We want to add a small three-axis palletizing arm to the catalogue, for schools, labs and small shops that need to show or run real carton stacking on a bench. Plan on 300 a year. It has to carry 5 kg, gripper included, and keep the load level all the way without the user programming that. I want 600 mm of reach from the turning axis at any tool-plate height from 200 to 550 mm above the bench, 240° of swing, and about 80°/s on each axis. Cartons should land within about 2 mm. Two people must be able to lift it onto the bench, so keep it under 40 kg. The body, not counting the arm, should turn inside a 550 mm circle.

It bolts down with four M10 on a 200 mm square. Our grippers need a 32 mm centre hole and four M4 threads on a 44 mm square. It runs from our existing cabinet: three closed-loop stepper drives at 48 V, 600 W in all, plus 24 V for brakes and sensors, and a stop button that cuts both. The load mustn't drop when someone hits that button. Students will stand right next to it, so keep fingers out of anything that drives the arm. It works indoors and dry, but carton dust gets everywhere.

We're a machine shop with some light sheet-metal work. Long parts don't fit our tumbler, so their edges have to be broken on the machine, and the press brake can't make a rounder inside corner than 9 mm in thin sheet. Moulded parts would come from outside.

The designer's answer:

## What 5 kg asks of each axis

The payload weighs 49 N. If linkages keep the tool level and hold the forearm's angle while the upper arm turns, the upper arm only shifts the load, so the shoulder feels the load at the elbow. With an upper arm of 255 mm and a forearm of 300 mm:

- Shoulder, upper arm level: 49 × 0.255 = 12.5 N·m.
- Forearm level: 49 × 0.300 = 14.7 N·m.
- With the links' own weight, each arm axis holds an estimated 19 N·m.
- Tool hole 96 mm ahead of the wrist: 49 × 0.096 = 4.7 N·m for the levelling linkage.

The shoulder stands 93 mm ahead of the waist axis and 403 mm above the bench.

## Keeping motors off the arm and the body inside its circle

| Choice | Taken | Alternative and why it loses |
|---|---|---|
| Level tool | Two parallelograms joined by a C-shaped link | A 1 kg wrist drive adds 1 × 9.81 × 0.3 = 2.9 N·m to the forearm axis and needs a fourth drive and cables along the arm |
| Forearm drive | Crank and rod from the turret | Motor and reducer at the elbow weigh 3.1 kg: 3.1 × 9.81 × 0.255 = 7.8 N·m more on the shoulder |
| Arm motors | Folded back beside the reducers by belts | In line, reducer and motor end 79 + 98 + 150 = 327 mm from the middle. Their front corners lie 123 mm ahead of the waist axis, so they sweep a 700 mm circle |
| Waist bearing | One crossed-roller ring, 130 × 160 × 15 | Two spaced ball bearings need more height |

The belt layout makes the turret 408 mm wide, and it turns inside about 480 mm.

## Three similar drives

90°/s is 15 rpm. At 40:1 the motors turn at 600 rpm.

| Axis | Needed | Available |
|---|---|---|
| Waist | 16.5 N·m to bring the payload alone to 90°/s in 0.25 s at 725 mm | 60 N·m rated, 110 peak |
| Shoulder | 19 N·m holding | 44 N·m rated, 80 peak |
| Forearm | 19 N·m holding | 44 N·m rated, 80 peak |

The waist has an 86 mm frame stepper under a 40:1 planetary reducer, hung inside the column. Each arm axis has a 60 mm frame stepper, an 18:36 tooth belt and a 20:1 reducer. An arm motor gives 1.6 N·m at 600 rpm: 1.6 × 40 × 0.9 = 58 N·m, so the reducer sets the rating. At rest its 3 N·m would give 3 × 40 × 0.9 = 108 N·m, so the drives' current must be limited to stay within the 80 N·m peak. All three at rated torque and full speed need (60 + 44 + 44) × 1.57 = 232 W at the joints, against 600 W supplied.

Each motor has a 2 N·m spring-applied brake. Through 40:1 that is 80 N·m against 19.

## The crank's force, and where it goes

The crank is 44 mm long. The controller keeps the angle inside the elbow between 40° and 150°, where the crank's lever never falls below 44 × sin 34° = 24.6 mm. At the 80 N·m peak the drive rod then carries 80 / 0.0246 = 3.3 kN. Its spherical bearings are rated at 21 kN static. The rod is 16 × 8 mm and buckles sideways at about 7 kN.

If the crank simply hung on the reducer's 14 mm shaft, with the rod's line 55.5 mm from the mounting face, that force would bend the shaft to about 680 MPa. So the crank shaft runs on across the upper arm's fork into two bearings inside the shoulder shaft. The two shafts make one beam from cheek to cheek, and the reducers' output shafts carry torque alone. A 6 mm web in each fork of the upper arm ties the tines together against the rod's force.

Urethane buffers meet the drive rod just outside the elbow's limits, and this also works before homing. They bend the rod, to an estimated 325 MPa at full speed, so this rod alone is 7075-T6.

## Levelling rods that never lie flat

The rear parallelogram has 93 mm levers and a 255 mm rod, the front one 102 mm levers and a 300 mm rod. At the worst ends of travel the effective levers are 59 and 35 mm, so the payload puts about 80 N in the rear rod and 135 N in the front. Rods of 13 × 8 mm are ample: the front one buckles at about 4.2 kN. Where a notch for the forearm's tail pin leaves 8 × 8 mm of the rear one, pull and bending make about 4 MPa, against a yield strength of 276 MPa.

## Materials and processes at 300 a year

| Pieces | Material | Process and what it asks |
|---|---|---|
| Upper arm, forearm, cheeks, deck, links, brackets | aluminium 6061-T6 | Milled; pockets open to the cutter |
| Drive rod | aluminium 7075-T6 | Milled from flat bar |
| Column, bearing housing, outer clamp ring, hub, caps | aluminium 6061-T6 | Turned, then drilled; fits that must run true share a chucking |
| Shafts, waist coupling, pivot pins | 42CrMo4 | Turned; bearing journals ground |
| Spacers | 11SMnPb30 | Turned |
| Inner clamp ring; home vane and cable arm | S235 | Turned; laser cut, the cable arm also folded |
| Electrical box | DC01, 1.5 mm | Laser cut, folded, powder coated |
| Waist flag | stainless 304 | Laser cut, folded |
| Cable drum | aluminium 5052-H32 | Rolled, one short weld |
| Turret and belt covers | polycarbonate | Moulded; 3 and 2.5 mm walls, 1° draft |
| Interface board | FR4 | Etched and populated |

The box's shoulders have the 9 mm inside radius that the brake allows. Upper arm, forearm and deck must get their edges broken by the mill because they don't fit the tumbler; of the long milled parts, only the rods have these chamfers in the model yet.

Motors, reducers, bearings, belts, pulleys, sensors, sockets, buffers and screws are bought.

## Cables through a turning column

Ten cables go up to the turret in an 18 mm sleeve. The sleeve lies as a loop between a drum around the waist motor and the column wall, and rolls with a bend of 64 mm radius as the turret swings. The cables leave through a 24 mm hole beside the waist shaft. No cable runs on the arm. The plugs sit at the rear of the base, below a lid that comes off without disturbing them.

## Building it and getting back in

1. Join drum, foot and column, then fit the flag and box.
2. Clamp the waist bearing, hang its drive below, and lower the unit into the column. The coupling's set screw is tightened beforehand through a hole in the clamp ring.
3. Screw on the deck.
4. Build upper arm, shafts, crank, drive rod and cheeks as one unit, and set it on the deck.
5. Fit reducers, motors and cables.
6. Add forearm, C-link, levelling rods and wrist. Shims behind the elbow and wrist caps take out the end float.
7. Close the box. Fit pulleys and belts, tension the belts with the jack bolts and fit the covers.

For belt service, two screws release each side cover. It slides off over the pulleys while the brake still holds the arm. The arm must be propped before a belt itself comes off, because the brake holds through it.

## Check against the brief

The model still has the arm brakes in the motors, and it lacks the belt switches and the guards for crank and drive rod.

| Target | Verdict |
|---|---|
| 5 kg | Met on torque: 19 of 44 N·m on each arm axis |
| Load level | Met by geometry: opposite sides are equal in both parallelograms. Tilt from play and flex is to be tested |
| 600 mm reach, plate at 200 to 550 mm | Met as drawn: 684 mm at the worst height, 725 mm at best. The guards for crank and drive rod must leave 600 mm |
| 240° swing | Met: 270° |
| 80°/s | 90°/s by gearing. With 5 kg it is to be tested |
| Within 2 mm | To be tested. The waist reducer's 5 arcmin gives 1.1 mm at 725 mm; arm lash and flex add to it |
| Under 40 kg | Estimated at 33 kg: 32.6 kg of pieces and about 0.5 kg of cables. The guards and the brakes' move may add to it. To be weighed |
| 550 mm circle | About 480 mm with the brakes in the motors; still open for brakes on the reducers' input shafts |
| Bench and gripper holes | Met: 11 mm holes on a 200 mm square; 32 mm hole and M4 on a 44 mm square |
| Cabinet | Met: 48 V, three drives, 232 of 600 W before losses. On 24 V, brakes and sensors draw 3 × 0.3 + 0.035 = 0.94 A through a 1.5 A fuse; this has to be worked out again for the 4 N·m arm brakes |
| No drop at stop | Missed if a belt breaks. With whole belts met at rest: 80 N·m of brake against 19. The sag while the brakes close, and a stop from full speed, are to be tested. The arm brakes hold through the belts, so a broken belt would release its axis. Before release they must move to the reducers' input shafts, where 80 / 20 = 4 N·m each holds as much as now, and a switch at each belt must cut its brake's current if the belt breaks while the arm runs; this widens the turret, so its circle has to be worked out again |
| Fingers away from drives | Missed: belts and pulleys are enclosed, but the crank can be reached through the arm's opening, and the drive rod runs uncovered above the upper arm. Before release both need guards that keep fingers out at every arm angle; their clearances have to be worked out and may cost some travel |
| Dust | Sealed ball bearings, and a 1 mm gap over the waist bearing; the drive rod's two spherical bearings have no seals, and the waist's photo sensor is an open slot under the deck. To be tested; if dust blocks the slot, it needs a shield or an inductive sensor |

Other trade-offs:

- At a peak-torque stall, the smallest bearing on the crank shaft sees an estimated 2.0 kN against a static rating of about 2.2 kN. Against the elbow's buffers the crank's lever shrinks to 44 × sin 31.5° = 23 mm, which adds 7%. Before release the bearing's load there has to be worked out, the drives' torque limit lowered if it is too high, and the stall tested.
- The encoders are incremental, so the arm must home after power-up.
- The elbow's working limits depend on the controller, with the buffers as backup.

design.py (build123d, millimetres) builds the pieces and their assembly, and ends with product, the parts list, where each made piece names the folder of its shop programs. Its other words: bodies: what moves as one, the first standing still; joins: how the copies of a body hold; joints: a tree, each at 0 in the pose drawn; loops: pins that close a linkage; couples: gears, screws, belts and cables; cables: drawn only; order: each copy with the way it comes from, and how far; show: about six seconds of the product at work; stands: false if it is held, hung or bolted down; mounted: what a wall, door or bench holds; carries: the load of its use; yearly: how many are made in a year; spec: the ratings, loads, sizes and flows of such a product; drives: what moves each axis; tools: tool points with their payload. Part 1 of 4:

FILE: design.py
"""Three-axis palletizing arm for 5 kg, with closed-loop steppers and three parallelograms."""

from functools import cache
from math import atan2, cos, degrees, hypot, radians, sin, tan

from build123d import *


NEAR, FAR = -1, 1  # the shoulder drive lies on -Y, the forearm drive on +Y
SIDES = (NEAR, FAR)
LEAD = 0.4  # lead-in of bores, spigots and shaft ends
EDGE = 0.6  # chamfer round the flat links
PITCH = {2.5: 0.45, 3: 0.5, 4: 0.7, 5: 0.8, 6: 1.0}
TAP_DRILL = {2.5: 2.05, 3: 2.5, 4: 3.3, 5: 4.2, 6: 5.0}
CLEAR = {2.5: 2.9, 3: 3.4, 4: 4.5, 5: 5.5, 6: 6.6}
HEAD_ROOM = {2.5: (5, 2.7), 4: (8, 4.5), 5: (10, 6), 6: (11, 6.5)}  # counterbore: diameter, depth
SINK = 2.24  # a countersink's diameter over its screw's


def polar(radius, angle, centre=(0, 0)):
    return centre[0] + radius * cos(radians(angle)), centre[1] + radius * sin(radians(angle))


def ring_of(count, radius, start=0, centre=(0, 0)):
    return [polar(radius, start + 360 * k / count, centre) for k in range(count)]


def corners(x, y, centre=(0, 0)):
    return [(centre[0] + a * x, centre[1] + b * y) for a, b in ((1, 1), (-1, 1), (-1, -1), (1, -1))]


# Linkage; points are (x, z), heights in the turret count from the deck's top
DECK_Z, DECK_T = 295, 12
DECK_TOP = DECK_Z + DECK_T
SHOULDER = (-93, 96)
UPPER_L, UPPER_RISE = 255, 38
FORE_L, FORE_DROP = 300, 52
CRANK_L, CRANK_ANGLE = 44, 58
REAR_L, REAR_ANGLE = 93, 56
FRONT_L, FRONT_ANGLE = 102, 115
ELBOW = polar(UPPER_L, 180 - UPPER_RISE, SHOULDER)
WRIST = polar(FORE_L, 180 + FORE_DROP, ELBOW)
CRANK_PIN, TAIL_PIN = (polar(CRANK_L, CRANK_ANGLE, p) for p in (SHOULDER, ELBOW))
POST_PIN, REAR_PIN = (polar(REAR_L, REAR_ANGLE, p) for p in (SHOULDER, ELBOW))
FRONT_PIN, TOP_PIN = (polar(FRONT_L, FRONT_ANGLE, p) for p in (ELBOW, WRIST))
WAIST_RANGE = 135
UPPER_RANGE = (0, 85)  # above the horizontal
FORE_RANGE = (-10, 95)  # below the horizontal

# Ball bearings: bore, outside, width, and the inner ring's outside
BEARINGS = {"6900": (10, 22, 6, 13.8), "6902": (15, 28, 7, 19.2), "6903": (17, 30, 7, 21.2), "6805": (25, 37, 7, 28.8)}
SMALL_PIN, SMALL_SEAT, SMALL_W, _ = BEARINGS["6900"]
MAIN_PIN, MAIN_SEAT, MAIN_W, _ = BEARINGS["6902"]
MOUTH_PIN, MOUTH_SEAT, MOUTH_W, _ = BEARINGS["6903"]
SHAFT_D, SHAFT_SEAT, SHAFT_W, _ = BEARINGS["6805"]
BALL_SEAT, BALL_D, BALL_W, BALL_RING_W, BALL_LIP_D = 19, 16, 9, 6, 16.5
SEAT_PRESS = 0.02  # an outer ring that nothing else holds is pressed in: N7
TIGHT, SLIDE = 0.01, -0.01  # journals: k5 for a pressed inner ring, g6 for one that slides on; no ball bearing is pressed on both rings
DOWEL_PRESS = 0.02  # a dowel's hole is reamed so much under
PIN_PRESS = 0.03  # a steel pin or bush in aluminium
END_PLAY = 0.05  # on each side of what slides into a fork; the end screws draw it shut
TINE_GAP, LIP, WASHER_T = 1, 1, 1.6
SMALL_LIP_D, MAIN_LIP_D, SHAFT_LIP_D, SHAFT_COLLAR_D = 19, 24, 33, 28.5

# Foot and column
FOOT, FOOT_T, FOOT_R, FOOT_HOLE = 230, 12, 6, 121  # the waist motor comes out through the hole
BENCH_BOLTS, BENCH_BOLT_D = corners(100, 100), 11
COLUMN_D, COLUMN_BORE, COLUMN_H = 200, 180, 274
COLUMN_TOP = FOOT_T + COLUMN_H
SPIGOT_D, SPIGOT_H = 179.5, 3
COLUMN_SCREWS, COLUMN_THREAD = ring_of(8, 94.5, 22.5), 12
HATCH_Y, HATCH_Z, HATCH_R = 44, (32, 120), 10  # behind the box: the hand's way to the waist motor's plugs and the loop's tie

# The turret's cables: a sleeved loop that lies on the foot and rolls in the channel between a drum and the column
DRUM_BORE, DRUM_Z, DRUM_H, DRUM_PLAY, DRUM_SEAM, DRUM_NOTCH = 122, 7, 155, 0.2, 0.5, (27, 93)  # the weld's root gap in degrees; the notch: degrees to each side, height
SLEEVE_D, LOOP_R, LOOP_Z, LOOP_AT = 18, 76, (24, 152), 205  # its bend of R64 is over 3.5 times the sleeve, and nearly 10 times the thickest cable
TIE_W, TIE_FOOT, TIE_ALONG, TIE_H, TIE_BAND, FOOT_TIE_ANGLE = 10, 3, 12, 16, 1.3, 24
ARM_T, ARM_W, ARM_FACE, ARM_DROP, ARM_TIE, ARM_TAB_R, ARM_TAB = 3, 20, 71, 57, 40, 2, (21, 53, 66)  # the arm that leads the loop; its tab: half width, from, to

# Waist bearing, crossed-roller ring RB13015, and its seats; twelve M4 clamp each race
RING_BORE, RING_D, RING_W, RING_TOP = 130, 160, 15, 289
RING_Z = RING_TOP - RING_W
INNER_LAND, OUTER_LAND = 137, 152
HOUSING_Z, HOUSING_FLANGE = 272, 8
OUTER_CLAMP_Z, OUTER_CLAMP_SCREWS, ACCESS_D = 241, ring_of(12, 84.5, 15), 8
INNER_CLAMP_BORE, INNER_CLAMP_T, INNER_CLAMP_SCREWS = 112, 8, ring_of(12, 60.5, 15)
CLAMP_RELIEF, CLAMP_THREAD = 0.2, 11  # the gap under the screws lets the rings bear on the races
HUB_SPIGOT, HUB_BORE = 56, 30
DECK_SCREWS = ring_of(8, 52, 90)[1:]  # the cables take the eighth place
CABLE_HOLE, CABLE_HOLE_D, CABLE_EDGE = (0, 42), 24, 1

# Stops: hardened pins with urethane buffers, met 1 to 2 degrees past each end of each range
STOP_PIN_D, STOP_IN, STOP_HOLE_DEPTH = 8, 13, 15
STOP_HOLE_D = STOP_PIN_D - DOWEL_PRESS
HUB_STOPS, PLATE_STOP, BLOCK_PIN_D = [polar(48, 90 + a) for a in (-23.5, 23.5)], polar(43, 270), 10
BLOCK_Y, BLOCK_W, BLOCK_H, BLOCK_SCREWS = (-31.5, 8), 20, 15, [(0, -13.5), (0, -25)]
ARM_STOPS, ARM_STOP_D = {NEAR: [(-125.1, 62.1), (-84.2, 132.6)], FAR: [polar(49, -32.5, SHOULDER)]}, {NEAR: STOP_PIN_D, FAR: 12}
ARM_STOP_HOLE = {NEAR: STOP_HOLE_D, FAR: ARM_STOP_D[FAR] - 1.5 * DOWEL_PRESS}
# The drive rod meets a buffer on the elbow's far spacer at 37.5 degrees inside the elbow, and one on the crank shaft at 154.5
AXLE_D = 20
BUFFERS, BUFFER_GRIP = {STOP_PIN_D: (14, 10), BLOCK_PIN_D: (24, 16), ARM_STOP_D[FAR]: (18, 10), AXLE_D: (26, 10)}, 0.4  # pin: outside, length

# Waist drive: 86 frame stepper with brake, and frame 80 planetary reducer
WAIST_RATIO = 40
PLATE_D, PLATE_T, PLATE_SCREWS = 179, 10, ring_of(6, 83, 30)
PLATE_Z = OUTER_CLAMP_Z - PLATE_T
SLOT_R, SLOT_W, SLOT_END, PLATE_HOLE, PILOT_DEPTH = 59, 35, 146, 32, 3.5
BIG_PILOT, BIG_SHAFT, BIG_KEY, BIG_SCREWS, BIG_REDUCER_L = 60, 20, (6, 12.8), ring_of(4, 35, 45), 105
BIG_FRAME, BIG_MOTOR_L, BIG_MOTOR_SCREWS = 86, 121, corners(34.8, 34.8)
COUPLING_D, COUPLING_BOSS, COUPLING_L, COUPLING_FLANGE, COUPLING_SET_Z = 56, 44, 28, 8, 10
COUPLING_SCREWS = ring_of(6, 22, 30)

# Each motor has three keyed sockets; a lead's plug is drawn as one with its socket
PLUG_D, PLUG_L = {"motor": 15, "encoder": 12, "brake": 10}, 9
WAIST_PLUGS = {"motor": (-12, -42), "brake": (-12, -78), "encoder": (-12, -106)}
ARM_PLUGS = {"motor": (17, 0), "encoder": (0, 0), "brake": (-15, 0)}

# Electrical box, 1.5 sheet
SHEET, BEND_R = 1.5, 1.5
BOX_R = 9  # the roundest shoulder that the brake's die for this sheet takes
BOX_Y, BOX_Z, BOX_H, BOX_REAR = 82, 13, 158, 185.5
RAIL_ANGLE, RAIL_W, RAIL_T, RAIL_H = 38, 14, 18, 154
RAIL_SCREWS = (53, 132)
FLAP_R, FLAP_END, FLAP_H, FLAP_SCREWS = 110, 100.7, 144, (34, 73, 112)
FLAP_PEAK, FLAP_SLOPE = 155, (110, 118)  # the flap rises toward the column, between these radii
FLAP_X = (BOX_Y * cos(radians(RAIL_ANGLE)) - RAIL_W / 2 - SHEET) / sin(radians(RAIL_ANGLE))
BOX_FRONT = FLAP_X + 1.1
SADDLE_R, SADDLE_X = 100.6, 70
BOX_HOLE, BOX_HOLE_D = (148, 0), 9
TAB_W, TAB_Z, RELIEF = 16, (4, 122), 2  # the tabs end below the shoulders
PANEL_H, LID_GAP = 52, 0.5  # the sockets stay in the panel when the lid above it comes off
PANEL_SCREWS, LID_SCREWS = ([(s * 72, z) for s in SIDES for z in heights] for heights in ((14, 42), (64, 114)))
FLOOR_L, FLOOR_Y = 68, 80
CLINCH_HOLE = 4.2
CARRIER_X, CARRIER_L, CARRIER_Z, CARRIER_H = 130, 22, 78, 60
CARRIER_SCREWS = [(118, CARRIER_Z + z) for z in (-18, 18)]
BOARD_L, BOARD_W, BOARD_T, BOARD_HOLES, STANDOFF = 110, 52, 1.6, corners(50, 21), 8
BOARD_PLUGS = {"cabinet": (0, 15), "waist sensor": (-36, -15), "shoulder sensor": (-19, -15), "forearm sensor": (-2, -15),
               "waist brake": (12, -15), "shoulder brake": (24, -15), "forearm brake": (36, -15)}
BOARD_LAMPS, PIPE_D, PIPE_L = {"supply": (47.5, -2), "waist sensor": (-39, -2), "shoulder sensor": (-22, -2), "forearm sensor": (-5, -2)}, 3, 45
POWER_SOCKETS, POWER_SOCKET_D = [(y, 18) for y in (-36, 0, 36)], 20  # GX20 sockets
SIGNAL_SOCKETS, SIGNAL_SOCKET_D = [(y, 39) for y in (-54, 18, 54, -18)], 16  # GX16 sockets
EARTH_STUD, LUG_T, LUG_BARREL = (58, 14), 0.8, (0, -8, 9)

# Waist home sensor and its flag
SENSOR_X, SENSOR_SCREWS, SENSOR_HOLE = -114, [(-123.5, 0), (-104.5, 0)], (-114, 4)
FLAG_T, FLAG_W, FLAG_TIP_W, FLAG_Z, FLAG_RISE, FLAG_H = 1.5, 28, 12, 257.5, 17.5, 28.5
FLAG_SCREWS = [(0, 4.5), (0, 10.5)]

# Deck
DECK_FRONT, DECK_Y, DECK_R, WING_X, WING_Y = -143, 92, 107, (-31, 59), 185
EARTH_SCREW = (72, 40)

# Cheeks, cross plate and anchor post
CHEEK_Y, CHEEK_T, CHEEK_X, CHEEK_H, CHEEK_R = 63, 16, (-135, -17), 142, 30
CHEEK_OUT = CHEEK_Y + CHEEK_T
SOLE_W, SOLE_T, SOLE_END = 18, 12, -31
RIBS_X, RIB_T, RIB_OUT, RIB_TOP, RIB_ROOT = (-113, -92, -71), 5, 14, 52, 3.5
CHEEK_BOLTS, SOLE_BOLT = [(-127, 71), (-103, 71)], (-39, 54)
# One dowel in a round hole places the shoulder; two in slots, along X and along Y, square it and leave its width free
CHEEK_DOWEL_D, CHEEK_DOWEL_DEPTH, DOWEL_SLOT = 6, 11, 1
ROUND_DOWEL, SLOT_DOWELS = (-115, -71), {NEAR: (-60, -71), FAR: (-115, 71)}
CROSS_X, CROSS_T, CROSS_H, CROSS_ARCH, CROSS_TIE = -29, 12, 138, (64, 78), (CABLE_HOLE[1], 19)
CROSS_SCREWS = [(CROSS_X + CROSS_T / 2, z) for z in (22, 72, 122)]
POST_Y, POST_T, POST_R, POST_NECK, POST_FOOT, POST_SCREWS = -18, 12, 21, 17, 92, (104, 126)
HOME_SENSOR = polar(CRANK_L, 0, SHOULDER)
COVER_SCREW = (-94, 10)

# Arm drives: 60 frame steppers, HTD 5M belts and frame 60 planetary reducers
MOTOR_X, MOTOR_Z, FRAME, MOTOR_L = 15.5, {NEAR: 47, FAR: 107}, 60, 150
MOTOR_PILOT, MOTOR_SHAFT, MOTOR_KEY, MOTOR_SCREWS = 36, 10, (3, 6.4), corners(25, 25)
REDUCER_L, REDUCER_PILOT, REDUCER_SHAFT, REDUCER_KEY, REDUCER_OUT = 98, 50, 14, (5, 9.3), 36
INPUT_SHAFT, INPUT_KEY, KEY_PLAY = 12, (4, 7.8), 0.3  # a key: its width, and its way's reach from the axis; DIN 6885
REDUCER_FLANGE, REDUCER_FLANGE_T, REDUCER_SCREWS = 62, 8, ring_of(4, 35, 45)
DRIVE_Y = CHEEK_OUT + REDUCER_L
BRACKET_W, BRACKET_T, BRACKET_OVER, BRACKET_SOLE = 68, 8, 32, 34
BRACKET_BOLTS, BRACKET_TRAVEL, GUIDE_SLOT_W, BRACKET_COVER_SCREW = corners(24, 6.5, (0, -20.5)), 4, 5.1, (12, 28)
JACK_FACE, JACK_PAD, JACK_THREAD, JACK_L, JACK_HEAD = 42, 12, 14, {NEAR: 55, FAR: 45}, (7, 2.8)  # a bolt in line with each belt pushes off the reducer
PULLEY_Y, PULLEY_W, PULLEY_FLANGE, BELT_W, BELT_T, TEETH = DRIVE_Y + 1.5, 21, 2, 15, 1.8, (18, 36)
RATIO = 20  # of each arm reducer

# Shoulder axis: the crank shaft reaches across the fork and runs in two bearings inside the shoulder shaft, so that the two are one beam
# from cheek to cheek, and the reducers carry torque alone; each flange has six screws and a dowel
JOURNAL_END, SET_Y, FLANGE_DOWEL_D = 75.5, 45.5, 5
NEAR_FLANGE_D, NEAR_FLANGE_T, NEAR_SCREWS, NEAR_DOWEL = 54, 6, ring_of(6, 21.5, 30), (-21.5, 0)
FAR_FLANGE_D, FAR_SCREWS, FAR_DOWEL = 46, ring_of(6, 18.5, 30), (-18.5, 0)
FLANGE_SLOT, CRANK_SLOT_DEPTH = 0.4, 10  # the shafts centre upper arm and crank, and the dowels only turn them, in radial slots
QUILL_D, AXLE_END, MOUTH_Y, NEAR_RECESS = 34, -26, 14, (56, 4)
VANE_D, VANE_T, VANE_R, VANE_W = 52, 4, 50, 12  # its ring is the nut of the near flange's screws
CRANK_Y, CRANK_T, CRANK_R, LOBE_L, LOBE_R, LOBE_ANGLE = 28, 12, 12, 47, 9, -156  # the lobe meets the far buffer at 96 degrees down
CRANK_PIN_D, CRANK_HEAD_D, CRANK_HEAD_T = 14, 17, 2  # the forearm's home sensor finds the head

# Smoked covers
WALL, COVER_GAP, COVER_EDGE_R = 3, 0.4, 4
DRAFT, SHUT_OFF = 1, 3  # the walls lean for the mould, and the arm slot's edges more, where its halves shut on each other
ROOT_R = WALL / 2  # the hollow corners between the blocks are round
WELL_R, WELL_WALL = 4.8, 2.5  # the front screw's well
COVER_START = -10  # the blocks begin beyond the seam
COVER_Y = DRIVE_Y + WALL
# x0, x1, z0, z1, the radius of the front top corner and of the others, and how far out each block reaches
COVER_BLOCKS = {"body": (-141, -10, -20, 133, 5, 5, 90), "hood": (-139, 10, 100, 156, 30, 5, 88),
                "reducer": (-133, -54, 57, 135, 7, 7, COVER_Y), "motor": (-26, 54.5, -20, 143.5, 6, 6, COVER_Y),
                "plinth": (-29, 57.5, -20, 21, 6, 6, WING_Y)}
DRUM_R, DRUM_TOPS = 105, ((-70, 0, 129), (-20, 120, 136))
ARM_SLOTS = ((-200, -121.5, -40, 200, 80), (-190, -18, 120, 190, 50))  # x0, x1, z0, z1, y
GUARD_R, GUARD_H, GUARD_WALL = (37, 24), 24, 2.5
# A tunnel joins the reducer's housing to the motor's, and ends in the lip over which the belt cover is bonded;
# it is open, so that the covers come off over belt and pulleys, and the brakes keep their hold
LIP_R = [r - GUARD_WALL - 0.05 for r in GUARD_R]

# Upper arm: x runs from the shoulder, the elbow lies at -UPPER_L; outlines are (x, half width)
UPPER_EYE, UPPER_BACK = 26, 4
UPPER_OUT = [(30, 60), (-37, 60, 12), (-76, 23, 25), (-171, 23, 7.5), (-192, 43, 4), (-285, 43)]
UPPER_FORKS = ([(40, 52), (-34, 52), (-70, 18)], [(-295, 35), (-190, 35), (-172, 18), (-157, 18)])
UPPER_POCKET, UPPER_WEB = (-151, -76, 18), 4
FORK_WEB_T, FORK_WEB_ENDS = 6, (-37, -200)  # a web in each fork, just under the line of the pins, keeps the drive rod's load from spreading the tines
RIB_HOLES = [(x, y) for x in (-154, -73) for y in (-9, 9)]  # for the user's hose clips
TINE_Y, ELBOW_TINE_Y, TINE_T = 52, 35, 8

# Forearm: x runs from the elbow, the wrist lies at -FORE_L
FORE_EYE, WRIST_EYE, TAIL_R, FORE_BACK, FORE_BELLY = 23, 21, 11.5, 10, -18
FORE_BROW = ((-10, 5), 24)  # the bulge over the elbow: centre, radius
FORE_NECKS = (-64, -262)
FORE_OUT = [(60, 34), (-62, 34, 20), (-83, 17, 20), (-246, 17, 10), (-262, 32, 8), (-325, 32)]
FORE_FORKS = ([(70, 28), (-56, 28), (-75, 12)], [(-335, 24), (-264, 24)])
FORE_GROOVE, GROOVE_W, GROOVE_DEPTH = (-251, -85), 12, 2
FORE_TINE_Y, FORE_TINE_T, WRIST_TINE_Y = 28, 6, 24
TAIL = polar(CRANK_L, CRANK_ANGLE - FORE_DROP)

# C-link and rods
C_R, C_W, C_T, C_HUB_R, C_HUB_T, C_BOSS_R, C_GROOVE = 56.5, 17, 12, 21, 2 * MAIN_W, 14, (7, 2)
C_PINS = (polar(FRONT_L, FRONT_ANGLE), polar(REAR_L, REAR_ANGLE))
C_GROOVES = ((38, 122), (160, 246))  # degrees on the ring
ROD_T, ROD_W, ROD_BLEND = 8, 13, 6
REAR_ROD_Y, FRONT_ROD_Y, DRIVE_ROD_Y = -19, 7, 18.5  # the face with the bearing's lip
REAR_EYE, FRONT_EYES, DRIVE_EYE = 21, (20, 17), 17
REAR_NOTCH = (-186, 5, 70)  # place, depth, radius
DRIVE_ROD_W, DRIVE_ROD_DROP = 16, 2

# Wrist and tool plate
WRIST_Y, WRIST_GAP, WRIST_EAR, WRIST_SOLE, WRIST_BOSS = 23, 16, 17, -25, 21
WRIST_TOP = polar(FRONT_L, FRONT_ANGLE)
WRIST_LAND_D, WRIST_LAND_Y = 19, WRIST_TINE_Y - END_PLAY  # the bearings' inner rings seat here
WRIST_FRONT = WRIST_TOP[0] - WRIST_EAR
WRIST_RIM, WRIST_RECESS, WRIST_RIB, WRIST_POCKET = 3, 1.5, (62, 66), 28
TOOL_X, TOOL_L, TOOL_W, TOOL_T, TOOL_Z, TOOL_HOLE, TOOL_CORNER = -96, 66, 70, 10, -22.5, 32, 6
TONGUE_W, TONGUE_STEP, TONGUE_END = 23, 3, -34
TONGUE_SCREWS = corners(6.5, 6, (-46.5, 0))
TOOL_SCREWS, TOOL_EDGE_HOLES = corners(22, 22, (TOOL_X, 0)), (-10, 10)

# Caps: outside, screw circle's radius, bearing seat, room for the end screw, the two raised steps, thickness
CAPS = {"elbow": (46, 19.5, MAIN_SEAT, 23, 30, 19, 9), "wrist": (41, 17, MAIN_SEAT, 23, 26, 15, 7), "rod": (35, 14, SMALL_SEAT, 17, 21, 12, 6)}
CAP_STEP, CAP_ROOM, CAP_GRIP = 0.8, 4.5, 2.5
ELBOW_CAP_SPIN, WRIST_CAP_SPIN, ROD_CAP_SPIN = 58, 38, 52
# DIN 988 shims between caps and outer rings, picked at assembly, take the end float out of elbow and wrist; the thinnest is drawn
SHIMMED, SHIM_BORE, SHIM_D, SHIM_T = ("elbow", "wrist"), 22, MAIN_SEAT - 0.1, 0.1

# Pins (diameter, length), shorter than the rings and spacers that their end screws clamp, and stub pins (collar's length)
PINS = {"elbow": (MAIN_PIN + SLIDE, 83), "wrist": (MAIN_PIN + SLIDE, 61.6), "top": (SMALL_PIN + SLIDE, 43.6)}
PIN_THREAD = 12
TAIL_HEAD_D, TAIL_BODY_D, TAIL_NECK_D, TAIL_NECK_L, TAIL_CENTRE = 13, 12.8, 7, 12, (3, 3)  # the rear rod's notch passes the neck
STUB_SHANK, STUB_COLLAR_D, STUB_JOURNAL, STUB_COLLARS = 10, 13.5, 5.8, {"short": 2, "long": 14}
STUB_HOLE = STUB_SHANK + 0.5

# Spacers: the bore, the height of the small end over the shoulder, and from there the outside's steps (diameter, where it ends);
# those of the elbow and the top pin are pressed into their links, so that nothing lies loose when a pin goes in
ELBOW_BUSH_D, TOP_BUSH_D = AXLE_D, 13
SPACERS = {"elbow": (MAIN_PIN + 0.02, FORE_TINE_Y + FORE_TINE_T - C_HUB_T / 2 - END_PLAY,
                     [(ELBOW_BUSH_D - 0.1, FORE_TINE_T), (ELBOW_BUSH_D + PIN_PRESS, 0), (22, END_PLAY - TINE_GAP)]),
           "top": (SMALL_PIN + 0.02, WRIST_GAP - FRONT_ROD_Y - END_PLAY, [(TOP_BUSH_D + PIN_PRESS, 0), (15, END_PLAY - WRIST_GAP - FRONT_ROD_Y)]),
           "shoulder": (SHAFT_D + 0.1, 9, [(SHAFT_COLLAR_D, 0)])}
SPACER_LEAD = 0.3

UP, DOWN = (Align.CENTER, Align.CENTER, Align.MIN), (Align.CENTER, Align.CENTER, Align.MAX)
CUT = Mode.SUBTRACT


# Places: each one's Z points out of the face, as a screw's head does
def on_z(points, z, way=1):
    return [Location(Plane((x, y, z), (1, 0, 0), (0, 0, way))) for x, y in points]


def on_y(points, y, way, spin=0):
    return [Location(Plane((x, y, z), (cos(radians(spin)), 0, sin(radians(spin))), (0, way, 0))) for x, z in points]


def on_x(points, x, way):
    return [Location(Plane((x, y, z), (0, 1, 0), (way, 0, 0))) for y, z in points]


def radial(angle, radius, heights):
    return [Rot(0, 0, angle) * p for p in on_x([(0, z) for z in heights], radius, 1)]


def shifted(points, by):
    return [(a + by[0], b + by[1]) for a, b in points]


def sided(points, side):
    return [(x, side * y) for x, y in points]


def turned(points, angle):
    return [polar(hypot(*p), degrees(atan2(p[1], p[0])) + angle) for p in points]


# Features, for use inside BuildPart
def drilled(places, d, depth):
    with Locations(*places):
        Cylinder(d / 2, depth, align=DOWN, mode=CUT)


def tapped(places, d, depth):
    """A blind thread; its core hole runs three pitches further."""
    drilled(places, d, depth)
    drilled(places, TAP_DRILL[d], depth + 3 * PITCH[d])


def counterbored(places, d, depth):
    drilled(places, CLEAR[d], depth)
    drilled(places, *HEAD_ROOM[d])


def coned(places, d, top):
    with Locations(*places):
        Cone(d / 2, top / 2, (top - d) / 2, align=DOWN, mode=CUT)


def countersunk(places, d, depth):
    drilled(places, CLEAR[d], depth)
    coned(places, CLEAR[d], SINK * d)


def seat(places, d, depth, lead=LEAD):
    """A bore with its lead-in."""
    drilled(places, d, depth)
    coned(places, d, d + 2 * lead)


def slab(sketch, y0, y1, mode=Mode.ADD):
    """A side outline (x, z) from y0 to y1."""
    return extrude(Plane.XZ.offset(-min(y0, y1)) * sketch, abs(y1 - y0), dir=(0, 1, 0), mode=mode)


def layer(sketch, z0, z1, mode=Mode.ADD):
    return extrude(Plane.XY.offset(z0) * sketch, z1 - z0, dir=(0, 0, 1), mode=mode)


def section(sketch, x0, x1, mode=Mode.ADD):
    """An end outline (y, z) from x0 to x1."""
    return extrude(Plane.YZ.offset(x0) * sketch, x1 - x0, dir=(1, 0, 0), mode=mode)


def spun(profile):
    """A body of revolution about Z from its (radius, z) corners."""
    return revolve(Plane.XZ * outline(profile), Axis.Z)


def break_edges(part, *planes, size=EDGE):
    """Chamfers the outer edge of the faces that lie at these y."""
    faces = [f for f in part.faces().filter_by(Axis.Y) if any(abs(f.center().Y - y) < 1e-3 for y in planes)]
    chamfer([e for f in faces for e in f.outer_wire().edges()], size)


# Sketches
def outline(points):
    """A polygon; a third number rounds that corner."""
    with BuildSketch() as s:
        area = sum(a[0] * b[1] - a[1] * b[0] for a, b in zip(points, [*points[1:], points[0]]))
        Polygon(*[p[:2] for p in (points if area > 0 else points[::-1])], align=None)
        for x, y, r in (p for p in points if len(p) > 2 and p[2]):
            fillet(s.vertices().sort_by_distance((x, y, 0))[0], r)
    return s.sketch


def rect(x0, x1, y0, y1, r=0):
    return outline([(x0, y0, r), (x1, y0, r), (x1, y1, r), (x0, y1, r)])


def disc(r, centre=(0, 0)):
    with BuildSketch() as s:
        with Locations(centre):
            Circle(r)
    return s.sketch


def tangent(a, ra, b, rb, way):
    """Where the common tangent touches the circles at a and b, on the left (1) or right (-1) of the line from a to b."""
    span = hypot(b[0] - a[0], b[1] - a[1])
    angle = degrees(atan2(b[1] - a[1], b[0] - a[0]) + way * atan2((span**2 - (ra - rb) ** 2) ** 0.5, ra - rb))
    return polar(ra, angle, a), polar(rb, angle, b)


def teardrop(a, ra, b, rb):
    (p, q), (t, u) = tangent(a, ra, b, rb, 1), tangent(a, ra, b, rb, -1)
    angle = degrees(atan2(b[1] - a[1], b[0] - a[0]))
    with BuildSketch() as s:
        with BuildLine():
            ThreePointArc(p, polar(-ra, angle, a), t)
            Line(t, u)
            ThreePointArc(u, polar(rb, angle, b), q)
            Line(q, p)
        make_face()
    return s.sketch


def arc_band(centre, radius, start, end, width):
    with BuildSketch() as s:
        with BuildLine(mode=Mode.PRIVATE) as middle:
            CenterArc(centre, radius, start, end - start)
        SlotArc(middle.edges()[0], width)
    return s.sketch


def blended(shapes, radius, less=()):
    """The shapes joined, less others, with each hollow corner rounded."""
    with BuildSketch() as s:
        for shape in shapes:
            add(shape)
        for shape in less:
            add(shape, mode=CUT)
        face = s.faces()[0]
        hollow = [v for v in s.vertices() if sum(face.is_inside(polar(0.05, a, (v.X, v.Y))) for a in range(1, 360, 5)) > 37]
        if hollow:
            fillet(hollow, radius)
    return s.sketch


def plan_of(half, r=0):
    """An outline from its (x, half width) corners; r rounds all but the first."""
    half = [half[0], *[(*p, r) if r else p for p in half[1:]]]
    return outline(half + [(p[0], -p[1], *p[2:]) for p in reversed(half)])


def keyed_bore(d, key):
    with BuildSketch() as s:
        Circle(d / 2)
        Rectangle(key[1], key[0], align=(Align.MIN, Align.CENTER))
    return s.sketch


def key_outline(key):
    """A parallel key in its shaft, seen from the end."""
    return rect(0, key[1] - KEY_PLAY, -key[0] / 2, key[0] / 2)


def flatted(d, depth=1):
    with BuildSketch() as s:
        Circle(d / 2)
        with Locations((d - depth, 0)):
            Rectangle(d, d, mode=CUT)
    return s.sketch


def tube_profile(bore, d, length):
    a, b, lead = bore / 2, d / 2, LEAD
    return [(a + lead, 0), (b - lead, 0), (b, lead), (b, length - lead), (b - lead, length), (a + lead, length), (a, length - lead), (a, lead)]


# ---------------------------------------------------------------- base
FLOOR_Z, DRUM_SEAT = FOOT_T + SPIGOT_H, DRUM_BORE + 2 * SHEET + DRUM_PLAY
FOOT_TIE = Rot(0, 0, FOOT_TIE_ANGLE) * Pos(LOOP_R, -TIE_ALONG, FLOOR_Z)


def make_foot():
    with BuildPart() as foot:
        layer(rect(-FOOT / 2, FOOT / 2, -FOOT / 2, FOOT / 2, FOOT_R), 0, FOOT_T)
        layer(disc(SPIGOT_D / 2), FOOT_T, FLOOR_Z)
        chamfer(foot.edges().group_by(Axis.Z)[-1], LEAD)
        drilled(on_z([(0, 0)], 0, -1), FOOT_HOLE, FLOOR_Z)
        seat(on_z([(0, 0)], FLOOR_Z), DRUM_SEAT, FLOOR_Z - DRUM_Z)
        drilled(on_z(BENCH_BOLTS, FOOT_T), BENCH_BOLT_D, FOOT_T)  # M10 bench bolts
        counterbored(on_z(COLUMN_SCREWS, 0, -1), 4, FOOT_T)
        tapped([FOOT_TIE], 4, 9)
    return foot.part


COLUMN_PROFILE = tube_profile(COLUMN_BORE, COLUMN_D, COLUMN_H)
COLUMN_RAIL_HOLES = [p for s in SIDES for p in radial(s * RAIL_ANGLE, COLUMN_D / 2, [BOX_Z - FOOT_T + z for z in RAIL_SCREWS])]
COLUMN_FLAG_HOLES = radial(180, COLUMN_D / 2, [FLAG_Z - FOOT_T + z for _, z in FLAG_SCREWS])
COLUMN_END_HOLES = on_z(COLUMN_SCREWS, 0, -1) + on_z(COLUMN_SCREWS, COLUMN_H)


def make_column():
    with BuildPart() as column:
        spun(COLUMN_PROFILE)
        tapped(COLUMN_END_HOLES, 4, COLUMN_THREAD)
        section(rect(-HATCH_Y, HATCH_Y, *[z - FOOT_T for z in HATCH_Z], HATCH_R), 0, COLUMN_D / 2, CUT)
        drilled(COLUMN_RAIL_HOLES, 5, 12)
        drilled(COLUMN_FLAG_HOLES, 3, 12)
    return column.part


def make_cable_drum():
    """It keeps the loop off the corners of motor and reducer; the motor's plugs are reached through its notch."""
    r, (angle, height) = DRUM_BORE / 2, DRUM_NOTCH
    with BuildPart() as drum:
        spun([(r, 0), (r + SHEET, 0), (r + SHEET, DRUM_H), (r, DRUM_H)])
        layer(outline([(0, 0), polar(DRUM_BORE, -angle), polar(DRUM_BORE, angle)]), 0, height, CUT)
        layer(outline([(0, 0), (DRUM_BORE, 0), polar(DRUM_BORE, DRUM_SEAM)]), 0, DRUM_H, CUT)
    return drum.part


ARM_SCREWS = [p for p in INNER_CLAMP_SCREWS if abs(p[0]) < ARM_TAB[0] and p[1] > 0]
ARM_TIE_HOLE, ARM_NOTCH_R = on_y([(0, -ARM_TIE)], ARM_FACE, -1), CABLE_HOLE_D / 2 + 2


def make_cable_arm():
    """It hangs from the inner clamp ring, and carries the cables through the reducer plate's slot clear of its edges."""
    t, y, (w, y0, y1) = ARM_T, ARM_FACE, ARM_TAB
    with BuildPart() as arm:
        section(outline([(y1, 0), (y + t, 0, 2 * t), (y + t, -ARM_DROP), (y, -ARM_DROP), (y, -t, t), (y1, -t)]), -ARM_W / 2, ARM_W / 2)
        layer(rect(-w, w, y0, y1, ARM_TAB_R), -t, 0)
        layer(disc(ARM_NOTCH_R, CABLE_HOLE), -t, 0, CUT)
        drilled(on_z(ARM_SCREWS, 0), CLEAR[4], t)
        drilled(ARM_TIE_HOLE, 4, t)
    return arm.part


HOUSING_H, HOUSING_STEP = COLUMN_TOP + HOUSING_FLANGE - HOUSING_Z, COLUMN_TOP - HOUSING_Z
HOUSING_OUT = [(SPIGOT_D / 2 - 1, 0), (SPIGOT_D / 2, 1), (SPIGOT_D / 2, HOUSING_STEP), (COLUMN_D / 2 - LEAD, HOUSING_STEP),
               (COLUMN_D / 2, HOUSING_STEP + LEAD), (COLUMN_D / 2, HOUSING_H - LEAD), (COLUMN_D / 2 - LEAD, HOUSING_H)]
HOUSING_IN = [(OUTER_LAND / 2, HOUSING_H), (OUTER_LAND / 2, RING_TOP - HOUSING_Z), (RING_D / 2, RING_TOP - HOUSING_Z), (RING_D / 2, LEAD), (RING_D / 2 + LEAD, 0)]


def make_bearing_housing():
    with BuildPart() as housing:
        spun(HOUSING_OUT + HOUSING_IN)
        counterbored(on_z(COLUMN_SCREWS, HOUSING_H), 4, HOUSING_FLANGE)
        tapped(on_z(OUTER_CLAMP_SCREWS, 0, -1), 4, CLAMP_THREAD)
    return housing.part


OUTER_CLAMP_H, OUTER_CLAMP_T, OUTER_PILOT_R = RING_Z - OUTER_CLAMP_Z, HOUSING_Z - CLAMP_RELIEF - OUTER_CLAMP_Z, RING_D / 2 - 0.02
OUTER_CLAMP_OUT = [(SPIGOT_D / 2 - LEAD, 0), (SPIGOT_D / 2, LEAD), (SPIGOT_D / 2, OUTER_CLAMP_T), (OUTER_PILOT_R, OUTER_CLAMP_T),
                   (OUTER_PILOT_R, OUTER_CLAMP_H - LEAD), (OUTER_PILOT_R - LEAD, OUTER_CLAMP_H)]
ACCESS_HOLE = radial(0, SPIGOT_D / 2, [RING_Z - COUPLING_L + COUPLING_SET_Z - OUTER_CLAMP_Z])
INNER_CLAMP_FACE = [(RING_BORE / 2 + CLAMP_RELIEF, INNER_CLAMP_T), (RING_BORE / 2, INNER_CLAMP_T - CLAMP_RELIEF),
                    (INNER_CLAMP_BORE / 2 + LEAD, INNER_CLAMP_T - CLAMP_RELIEF), (INNER_CLAMP_BORE / 2, INNER_CLAMP_T - CLAMP_RELIEF - LEAD)]


def make_outer_clamp_ring():
    """Twice as deep as the bearing is wide: its pilot presses the split race up against the housing's lip, and it carries the reducer plate."""
    with BuildPart() as ring:
        spun([*OUTER_CLAMP_OUT, (OUTER_LAND / 2, OUTER_CLAMP_H), (OUTER_LAND / 2, 0)])
        counterbored(on_z(OUTER_CLAMP_SCREWS, 0, -1), 4, OUTER_CLAMP_T)
        tapped(on_z(PLATE_SCREWS, 0, -1), 5, 12)
        drilled(ACCESS_HOLE, ACCESS_D, 16)  # the coupling's set screw is tightened through it, once the coupling has found its height
    return ring.part


def make_inner_clamp_ring():
    plain = tube_profile(INNER_CLAMP_BORE, INNER_LAND, INNER_CLAMP_T)
    with BuildPart() as ring:
        spun([*plain[:5], *INNER_CLAMP_FACE, plain[7]])
        drilled(on_z(INNER_CLAMP_SCREWS, INNER_CLAMP_T), CLEAR[4], INNER_CLAMP_T)
    return ring.part


HUB_FACE = DECK_Z - RING_Z
HUB_H = HUB_FACE + SPIGOT_H
HUB_SEAT_R, HUB_SPIGOT_R = RING_BORE / 2 - 0.035, HUB_SPIGOT / 2 - 0.06  # f7 in the bearing; a slip fit in the deck
HUB_OUT = [(HUB_SEAT_R - LEAD, 0), (HUB_SEAT_R, LEAD), (HUB_SEAT_R, RING_W), (INNER_LAND / 2, RING_W), (INNER_LAND / 2, HUB_FACE),
           (HUB_SPIGOT_R, HUB_FACE), (HUB_SPIGOT_R, HUB_H - LEAD), (HUB_SPIGOT_R - LEAD, HUB_H)]
HUB_IN = [(HUB_BORE / 2, HUB_H), (HUB_BORE / 2, LEAD), (HUB_BORE / 2 + LEAD, 0)]


def make_waist_hub():
    with BuildPart() as hub:
        spun(HUB_OUT + HUB_IN)
        tapped(on_z(DECK_SCREWS, HUB_FACE), 6, 13)
        tapped(on_z(INNER_CLAMP_SCREWS, 0, -1), 4, CLAMP_THREAD)
        counterbored(on_z(COUPLING_SCREWS, HUB_H), 5, HUB_H)
        seat(on_z(HUB_STOPS, 0, -1), STOP_HOLE_D, STOP_HOLE_DEPTH)
        seat(on_z([CABLE_HOLE], 0, -1), CABLE_HOLE_D, HUB_FACE, CABLE_EDGE)
    return hub.part


COUPLING_H = COUPLING_L + SPIGOT_H
COUPLING_OUT = [(COUPLING_BOSS / 2 - LEAD, 0), (COUPLING_BOSS / 2, LEAD), (COUPLING_BOSS / 2, COUPLING_L - COUPLING_FLANGE),
                (COUPLING_D / 2, COUPLING_L - COUPLING_FLANGE), (COUPLING_D / 2, COUPLING_L), (HUB_BORE / 2 - 0.02, COUPLING_L),
                (HUB_BORE / 2 - 0.02, COUPLING_H - LEAD), (HUB_BORE / 2 - LEAD, COUPLING_H)]
COUPLING_IN = [(BIG_SHAFT / 2, COUPLING_H), (BIG_SHAFT / 2, LEAD), (BIG_SHAFT / 2 + LEAD, 0)]
COUPLING_SET = radial(0, COUPLING_BOSS / 2, [COUPLING_SET_Z])


def make_waist_coupling():
    with BuildPart() as coupling:
        spun(COUPLING_OUT + COUPLING_IN)
        layer(keyed_bore(BIG_SHAFT, BIG_KEY), 0, COUPLING_H, CUT)  # DIN 6885 keyway
        drilled(on_z(COUPLING_SCREWS, COUPLING_L), 5, COUPLING_FLANGE)
        drilled(COUPLING_SET, 6, 10)
    return coupling.part


def make_reducer_plate():
    with BuildPart() as plate:
        layer(disc(PLATE_D / 2), 0, PLATE_T)
        layer(arc_band((0, 0), SLOT_R, 90 - SLOT_END, 90 + SLOT_END, SLOT_W), 0, PLATE_T, CUT)  # the cables' way
        chamfer([e for f in plate.faces().filter_by(Axis.Z) for e in f.inner_wires()[0].edges()], CABLE_EDGE)
        seat(on_z([(0, 0)], 0, -1), BIG_PILOT, PILOT_DEPTH)
        drilled(on_z([(0, 0)], 0, -1), PLATE_HOLE, PLATE_T)
        drilled(on_z(BIG_SCREWS, PLATE_T), CLEAR[6], PLATE_T)
        drilled(on_z(PLATE_SCREWS, PLATE_T), CLEAR[5], PLATE_T)
        drilled(on_z(shifted(BLOCK_SCREWS, PLATE_STOP), PLATE_T), 5, PLATE_T)
        drilled(on_z([PLATE_STOP], PLATE_T), BLOCK_PIN_D, PLATE_T)  # the stop pin dowels its block
    return plate.part


def make_stop_block():
    with BuildPart() as block:
        layer(rect(-BLOCK_W / 2, BLOCK_W / 2, *BLOCK_Y, 4), 0, BLOCK_H)
        counterbored(on_z(BLOCK_SCREWS, BLOCK_H), 5, BLOCK_H)
        seat(on_z([(0, 0)], BLOCK_H), BLOCK_PIN_D - DOWEL_PRESS, BLOCK_H)
    return block.part


FLAG_REACH = -SENSOR_X - COLUMN_D / 2 + FLAG_T / 2


def make_waist_flag():
    """X runs out from the column."""
    t, x, z = FLAG_T, FLAG_REACH, FLAG_RISE
    with BuildPart() as flag:
        slab(outline([(0, 0), (t, 0), (t, z, t), (x, z, 2 * t), (x, FLAG_H), (x - t, FLAG_H), (x - t, z + t, t), (0, z + t, 2 * t)]), -FLAG_W / 2, FLAG_W / 2)
        for s in SIDES:
            slab(rect(x / 2, x, 0, FLAG_H), s * FLAG_TIP_W / 2, s * FLAG_W / 2, CUT)
        drilled(on_x(FLAG_SCREWS, t, 1), CLEAR[3], t)
    return flag.part


RAIL_BOLT_HOLES = on_x([(0, z) for z in RAIL_SCREWS], RAIL_T, 1)
RAIL_FLAP_HOLES = on_y([(FLAP_R - COLUMN_D / 2, z) for z in FLAP_SCREWS], RAIL_W / 2, 1)


def make_box_rail():
    with BuildPart() as rail:
        layer(rect(0, RAIL_T, -RAIL_W / 2, RAIL_W / 2), 0, RAIL_H)
        counterbored(RAIL_BOLT_HOLES, 5, RAIL_T)
        drilled(RAIL_FLAP_HOLES, 3, RAIL_W)
    return rail.part


FLAP_HOLES = [Rot(0, 0, s * RAIL_ANGLE) * p for s in SIDES for p in on_y([(FLAP_R, z) for z in FLAP_SCREWS], s * (RAIL_W / 2 + SHEET), s)]


def box_end(inset=0):
    y, z, r = BOX_Y - inset, BOX_H - inset, BOX_R + SHEET - inset
    return outline([(-y, 0), (y, 0), (y, z, r), (-y, z, r)])


def flap_peak(s):
    with BuildPart() as peak:
        slab(outline([(FLAP_END, FLAP_H), (FLAP_SLOPE[1], FLAP_H), (FLAP_SLOPE[0], FLAP_PEAK), (FLAP_END, FLAP_PEAK)]), s * RAIL_W / 2, s * (RAIL_W / 2 + SHEET))
    return peak.part


def make_box_shell():
    """X runs from the column's axis."""
    t, r, y = SHEET, BEND_R, BOX_Y
    tip_out, tip_in = turned([(FLAP_END, RAIL_W / 2 + t), (FLAP_END, RAIL_W / 2)], RAIL_ANGLE)
    flap = [(BOX_FRONT, y), (FLAP_X, y, r + t), tip_out, tip_in, (FLAP_X + t * tan(radians(RAIL_ANGLE / 2)), y - t, r), (BOX_FRONT, y - t)]
    root = BOX_REAR - r - t - 1
    tab = [(root, y), (BOX_REAR, y, r + t), (BOX_REAR, y - TAB_W), (BOX_REAR - t, y - TAB_W), (BOX_REAR - t, y - t, r), (root, y - t)]
    flat_y = y - t - BOX_R - 1
    with BuildPart() as shell:
        section(box_end(), BOX_FRONT, BOX_REAR)
        section(box_end(t), BOX_FRONT, BOX_REAR, CUT)
        layer(plan_of([(BOX_FRONT, flat_y), (SADDLE_X, flat_y - (BOX_FRONT - SADDLE_X) * tan(radians(RAIL_ANGLE)))]), BOX_H - t, BOX_H)
        layer(disc(SADDLE_R), BOX_H - t, BOX_H, CUT)
        slab(rect(root, BOX_REAR, 0, TAB_Z[1] + RELIEF), -y, y, CUT)
        for s in SIDES:
            layer(outline([(p[0], s * p[1], *p[2:]) for p in flap]), 0, FLAP_H)
            add(Rot(0, 0, s * RAIL_ANGLE) * flap_peak(s))
            layer(outline([(p[0], s * p[1], *p[2:]) for p in tab]), *TAB_Z)
            drilled(on_y(CARRIER_SCREWS, s * y, s), CLEAR[3], t)
        drilled(FLAP_HOLES, CLEAR[3], t)
        drilled(on_x(PANEL_SCREWS + LID_SCREWS, BOX_REAR, 1), CLINCH_HOLE, t)
        drilled(on_z([BOX_HOLE], BOX_H), BOX_HOLE_D, t)  # for the user's air hose
    return shell.part


PANEL_HOLES = ((PANEL_SCREWS, CLEAR[3]), (POWER_SOCKETS, POWER_SOCKET_D), (SIGNAL_SOCKETS, SIGNAL_SOCKET_D), ([EARTH_STUD], CLEAR[4]))
LID_PIPES = shifted(BOARD_LAMPS.values(), (0, CARRIER_Z))


def make_socket_panel():
    t, r = SHEET, BEND_R
    root = r + t + 1
    with BuildPart() as panel:
        section(rect(-BOX_Y, BOX_Y, root, PANEL_H), 0, t)
        slab(outline([(t, root), (t, 0, r + t), (-FLOOR_L, 0), (-FLOOR_L, t), (0, t, r), (0, root)]), -FLOOR_Y, FLOOR_Y)
        for points, d in PANEL_HOLES:
            drilled(on_x(points, t, 1), d, t)
    return panel.part


def make_box_lid():
    with BuildPart() as lid:
        section(box_end(), 0, SHEET)
        section(rect(-BOX_Y, BOX_Y, 0, PANEL_H + LID_GAP), 0, SHEET, CUT)
        drilled(on_x(LID_SCREWS, SHEET, 1), CLEAR[3], SHEET)
        drilled(on_x(LID_PIPES, SHEET, 1), CLEAR[PIPE_D], SHEET)
    return lid.part


def make_board_carrier():
    t, r, y = SHEET, BEND_R, BOX_Y - SHEET
    half = [(-CARRIER_L, y - t), (-t, y - t, r)], [(0, y, r + t), (-CARRIER_L, y)]
    other = [[(p[0], -p[1], *p[2:]) for p in reversed(run)] for run in half]
    with BuildPart() as carrier:
        layer(outline(half[0] + other[0] + other[1] + half[1]), -CARRIER_H / 2, CARRIER_H / 2)
        drilled(on_x(BOARD_HOLES, 0, 1), CLINCH_HOLE, t)
        for s in SIDES:
            drilled(on_y(shifted(CARRIER_SCREWS, (-CARRIER_X, -CARRIER_Z)), s * y, s), CLINCH_HOLE, t)
    return carrier.part


def make_interface_board():
    with BuildPart() as board:
        layer(rect(-BOARD_L / 2, BOARD_L / 2, -BOARD_W / 2, BOARD_W / 2), 0, BOARD_T)
        drilled(on_z(BOARD_HOLES, BOARD_T), 3.2, BOARD_T)
    return board.part


# ---------------------------------------------------------------- turret
BRACKET_SLOTS = [(MOTOR_X + x, s * (DRIVE_Y + y)) for s in SIDES for x, y in BRACKET_BOLTS]
GUIDE_SLOTS = [p for p in BRACKET_SLOTS if abs(p[1]) == max(y for _, y in BRACKET_SLOTS)]  # the outer ones are narrow, and keep the pulleys square
DECK_BOLTS, DECK_SOLE_BOLTS = ([p for s in SIDES for p in sided(points, s)] for points in (CHEEK_BOLTS, [SOLE_BOLT]))
DECK_DOWELS = [ROUND_DOWEL, *SLOT_DOWELS.values()]


def slot(centre, length, d, angle=0):
    return teardrop(polar(-length / 2, angle, centre), d / 2, polar(length / 2, angle, centre), d / 2)

def make_deck():
    with BuildPart() as deck:
        layer(blended([rect(DECK_FRONT, 0, -DECK_Y, DECK_Y, 3), rect(*WING_X, -WING_Y, WING_Y, 3), disc(DECK_R)], 6), 0, DECK_T)
        seat(on_z([(0, 0)], 0, -1), HUB_SPIGOT, DECK_T)
        counterbored(on_z(DECK_SCREWS, DECK_T), 6, DECK_T)
        counterbored(on_z(DECK_BOLTS, 0, -1), 6, DECK_T)
        seat(on_z([CABLE_HOLE], DECK_T), CABLE_HOLE_D, DECK_T, CABLE_EDGE)
        for points, d in (([SENSOR_HOLE], 5), (DECK_DOWELS, CHEEK_DOWEL_D - DOWEL_PRESS), (DECK_SOLE_BOLTS, 6), (SENSOR_SCREWS, 3), ([EARTH_SCREW], 4)):
            drilled(on_z(points, DECK_T), d, DECK_T)
        for p in BRACKET_SLOTS:  # the brackets slide to tension the belts
            layer(slot(p, BRACKET_TRAVEL, GUIDE_SLOT_W if p in GUIDE_SLOTS else CLEAR[5]), 0, DECK_T, CUT)
            layer(slot(p, BRACKET_TRAVEL, HEAD_ROOM[5][0]), 0, HEAD_ROOM[5][1], CUT)
    return deck.part


def cheek_ribs(s):
    foot = RIB_T / 2 + RIB_ROOT + 0.5
    with BuildPart() as ribs:
        for x in RIBS_X:
            slab(blended([rect(x - RIB_T / 2, x + RIB_T / 2, 0, RIB_TOP), rect(x - foot, x + foot, 0, SOLE_T)], RIB_ROOT), s * CHEEK_Y, s * (CHEEK_Y - SOLE_W))
        section(outline([(s * CHEEK_Y, SOLE_T), (s * (CHEEK_Y - RIB_OUT), SOLE_T), (s * CHEEK_Y, RIB_TOP)]), *CHEEK_X, Mode.INTERSECT)
    return ribs.part


def cheek(s):
    inner, outer, (x0, x1) = s * CHEEK_Y, s * CHEEK_OUT, CHEEK_X
    with BuildPart() as part:
        slab(outline([(x0, 0), (x1, 0), (x1, CHEEK_H, 6), (x0, CHEEK_H, CHEEK_R)]), inner, outer)
        slab(rect(x0, SOLE_END, 0, SOLE_T), inner, inner - s * SOLE_W)
        add(cheek_ribs(s))
        axis = on_y([SHOULDER], outer, s)
        seat(axis, REDUCER_PILOT, SPIGOT_H)
        drilled(axis, SHAFT_SEAT, SPIGOT_H + SHAFT_W)
        drilled(axis, SHAFT_LIP_D, CHEEK_T)
        drilled(on_y(shifted(REDUCER_SCREWS, SHOULDER), outer, s), 5, CHEEK_T)
        counterbored(on_y(CROSS_SCREWS, outer, s), 5, CHEEK_T)
        drilled(on_y([HOME_SENSOR], outer, s), 8, CHEEK_T)  # M8 x 1
        seat(on_y(ARM_STOPS[s], outer, s), ARM_STOP_HOLE[s], CHEEK_T)
        tapped(on_y([COVER_SCREW], outer, s), 4, 9)
        drilled(on_z(sided([SOLE_BOLT], s), SOLE_T), CLEAR[6], SOLE_T)
        tapped(on_z(sided(CHEEK_BOLTS, s), 0, -1), 6, 13)
        layer(slot(SLOT_DOWELS[s], DOWEL_SLOT, CHEEK_DOWEL_D + DOWEL_PRESS, 0 if s == NEAR else 90), 0, CHEEK_DOWEL_DEPTH, CUT)
        if s == NEAR:
            seat(on_z([ROUND_DOWEL], 0, -1), CHEEK_DOWEL_D, CHEEK_DOWEL_DEPTH)
            drilled(on_y([SHOULDER], inner, FAR), *NEAR_RECESS)  # for the shoulder shaft's flange
    return part.part


def make_near_cheek():
    return cheek(NEAR)


def make_far_cheek():
    return cheek(FAR)


POST_HOLES = [(POST_Y + POST_T / 2, z) for z in POST_SCREWS]
CROSS_END_HOLES = [p for s in SIDES for p in on_y([(CROSS_T / 2, z) for _, z in CROSS_SCREWS], s * CHEEK_Y, s)]


def make_cross_plate():
    w, h = CROSS_ARCH
    with BuildPart() as plate:
        section(outline([(-CHEEK_Y, 0), (-w / 2, 0), (-w / 2, h, 20), (w / 2, h, 20), (w / 2, 0), (CHEEK_Y, 0), (CHEEK_Y, CROSS_H), (-CHEEK_Y, CROSS_H)]), 0, CROSS_T)
        counterbored(on_x(POST_HOLES, CROSS_T, 1), 5, CROSS_T)
        drilled(on_x([CROSS_TIE], CROSS_T, 1), 4, CROSS_T)
        tapped(CROSS_END_HOLES, 5, 12)
    return plate.part


POST_EDGE_HOLES = on_x([(POST_T / 2, z - POST_PIN[1]) for z in POST_SCREWS], CROSS_X - POST_PIN[0], 1)


def make_anchor_post():
    back, step, foot = CROSS_X - POST_PIN[0], CROSS_H + 6 - POST_PIN[1], POST_FOOT - POST_PIN[1]
    stem = outline([(-POST_NECK, 0), (-POST_NECK, foot, 10), (back, foot), (back, step), (POST_NECK, step + 8), (POST_NECK, 0)])
    with BuildPart() as post:
        slab(blended([disc(POST_R), stem], ROD_BLEND), 0, POST_T)
        break_edges(post, 0, POST_T)
        seat(on_y([(0, 0)], 0, -1), SMALL_PIN, STUB_HOLE)
        tapped(POST_EDGE_HOLES, 5, 12)
    return post.part


def jack_hole(s):
    """In the bracket's front edge, on the belt's line."""
    x, z = polar(-1, belt_angle(s))
    return Location(Plane((s * x * JACK_FACE, -BRACKET_T / 2, MOTOR_Z[s] + z * JACK_FACE), (0, 1, 0), (s * x, 0, z)))


def bracket_side(s):
    w, z = BRACKET_W / 2, MOTOR_Z[s]
    low, high = shifted(turned([(-JACK_FACE, -JACK_PAD / 2), (-JACK_FACE, JACK_PAD / 2)], belt_angle(s)), (0, z))
    side = [(-w, 0), (w, 0), (w, z + BRACKET_OVER, 6), (2 - w, z + BRACKET_OVER, 5), high, low, (-w, low[1] - JACK_PAD, 8)]
    return outline([(s * p[0], *p[1:]) for p in side])


def motor_bracket(s):
    """Its origin lies in the outer face, under the motor's axis; the sole points to -Y."""
    w, z = BRACKET_W / 2, MOTOR_Z[s]
    with BuildPart() as bracket:
        slab(bracket_side(s), -BRACKET_T, 0)
        slab(rect(-w, w, 0, SOLE_T), -BRACKET_SOLE, 0)
        seat(on_y([(0, z)], -BRACKET_T, -1), MOTOR_PILOT, BRACKET_T)
        countersunk(on_y(shifted(MOTOR_SCREWS, (0, z)), 0, 1), 4, BRACKET_T)
        drilled(on_y([(s * BRACKET_COVER_SCREW[0], z + BRACKET_COVER_SCREW[1])], 0, 1), 4, BRACKET_T)
        drilled(on_z(BRACKET_BOLTS, SOLE_T), 5, SOLE_T)
        tapped([jack_hole(s)], 4, JACK_THREAD)
    return bracket.part


def make_low_motor_bracket():
    return motor_bracket(NEAR)


def make_high_motor_bracket():
    return motor_bracket(FAR)


TINE_OUT, CHEEK_BEARING_Y, KEYED_Y = TINE_Y + TINE_T, CHEEK_OUT - SPIGOT_H - SHAFT_W, CHEEK_OUT - REDUCER_OUT - 0.5
JOURNAL_R, COLLAR_R, KEYED_R, QUILL_R = (SHAFT_D + TIGHT) / 2, SHAFT_COLLAR_D / 2, REDUCER_SHAFT / 2, QUILL_D / 2 - 0.01
KEYED_MOUTH = [(KEYED_R + LEAD, JOURNAL_END), (KEYED_R, JOURNAL_END - LEAD)]

# On both shafts z runs outward from the middle of the turret
NEAR_FLANGE_Z = TINE_OUT + NEAR_FLANGE_T
QUILL_OUT = [(QUILL_R - 0.1 - LEAD, -MOUTH_Y), (QUILL_R - 0.1, LEAD - MOUTH_Y), (QUILL_R - 0.1, TINE_Y - LEAD), (QUILL_R, TINE_Y), (QUILL_R, TINE_OUT),
             (NEAR_FLANGE_D / 2, TINE_OUT)]
NEAR_OUT = [(NEAR_FLANGE_D / 2, NEAR_FLANGE_Z), (COLLAR_R, NEAR_FLANGE_Z), (COLLAR_R, CHEEK_BEARING_Y), (JOURNAL_R, CHEEK_BEARING_Y),
            (JOURNAL_R, JOURNAL_END - LEAD), (JOURNAL_R - LEAD, JOURNAL_END)]
QUILL_IN = [(KEYED_R, KEYED_Y - 2), (MAIN_LIP_D / 2, KEYED_Y - 2), (MAIN_LIP_D / 2, -AXLE_END), (MAIN_SEAT / 2, -AXLE_END), (MAIN_SEAT / 2, MOUTH_W + 2 - MOUTH_Y),
            (MOUTH_SEAT / 2, MOUTH_W + 1 - MOUTH_Y), (MOUTH_SEAT / 2, LEAD - MOUTH_Y), (MOUTH_SEAT / 2 + LEAD, -MOUTH_Y)]
NEAR_SET = radial(0, QUILL_D / 2, [SET_Y])


def make_shoulder_shaft():
    """Its quill goes through the near tine from outside."""
    with BuildPart() as shaft:
        spun(QUILL_OUT + NEAR_OUT + KEYED_MOUTH + QUILL_IN)
        layer(keyed_bore(REDUCER_SHAFT, REDUCER_KEY), KEYED_Y - 2, JOURNAL_END, CUT)  # DIN 6885 keyway
        countersunk(on_z(NEAR_SCREWS, NEAR_FLANGE_Z), 4, NEAR_FLANGE_T)
        drilled(on_z([NEAR_DOWEL], NEAR_FLANGE_Z), FLANGE_DOWEL_D - DOWEL_PRESS, NEAR_FLANGE_T)
        drilled(NEAR_SET, 4, 9)
    return shaft.part


FAR_FLANGE_Z, TINE_BEARING_Y = (CRANK_Y + CRANK_T, TINE_Y - TINE_GAP), TINE_OUT - SHAFT_W
END_R, MOUTH_R, AXLE_R, SLIDE_R = (MAIN_PIN + TIGHT) / 2, (MOUTH_PIN + TIGHT) / 2, AXLE_D / 2 - 0.01, SHAFT_D / 2 + SLIDE  # the tine's bearing slides over the last seat
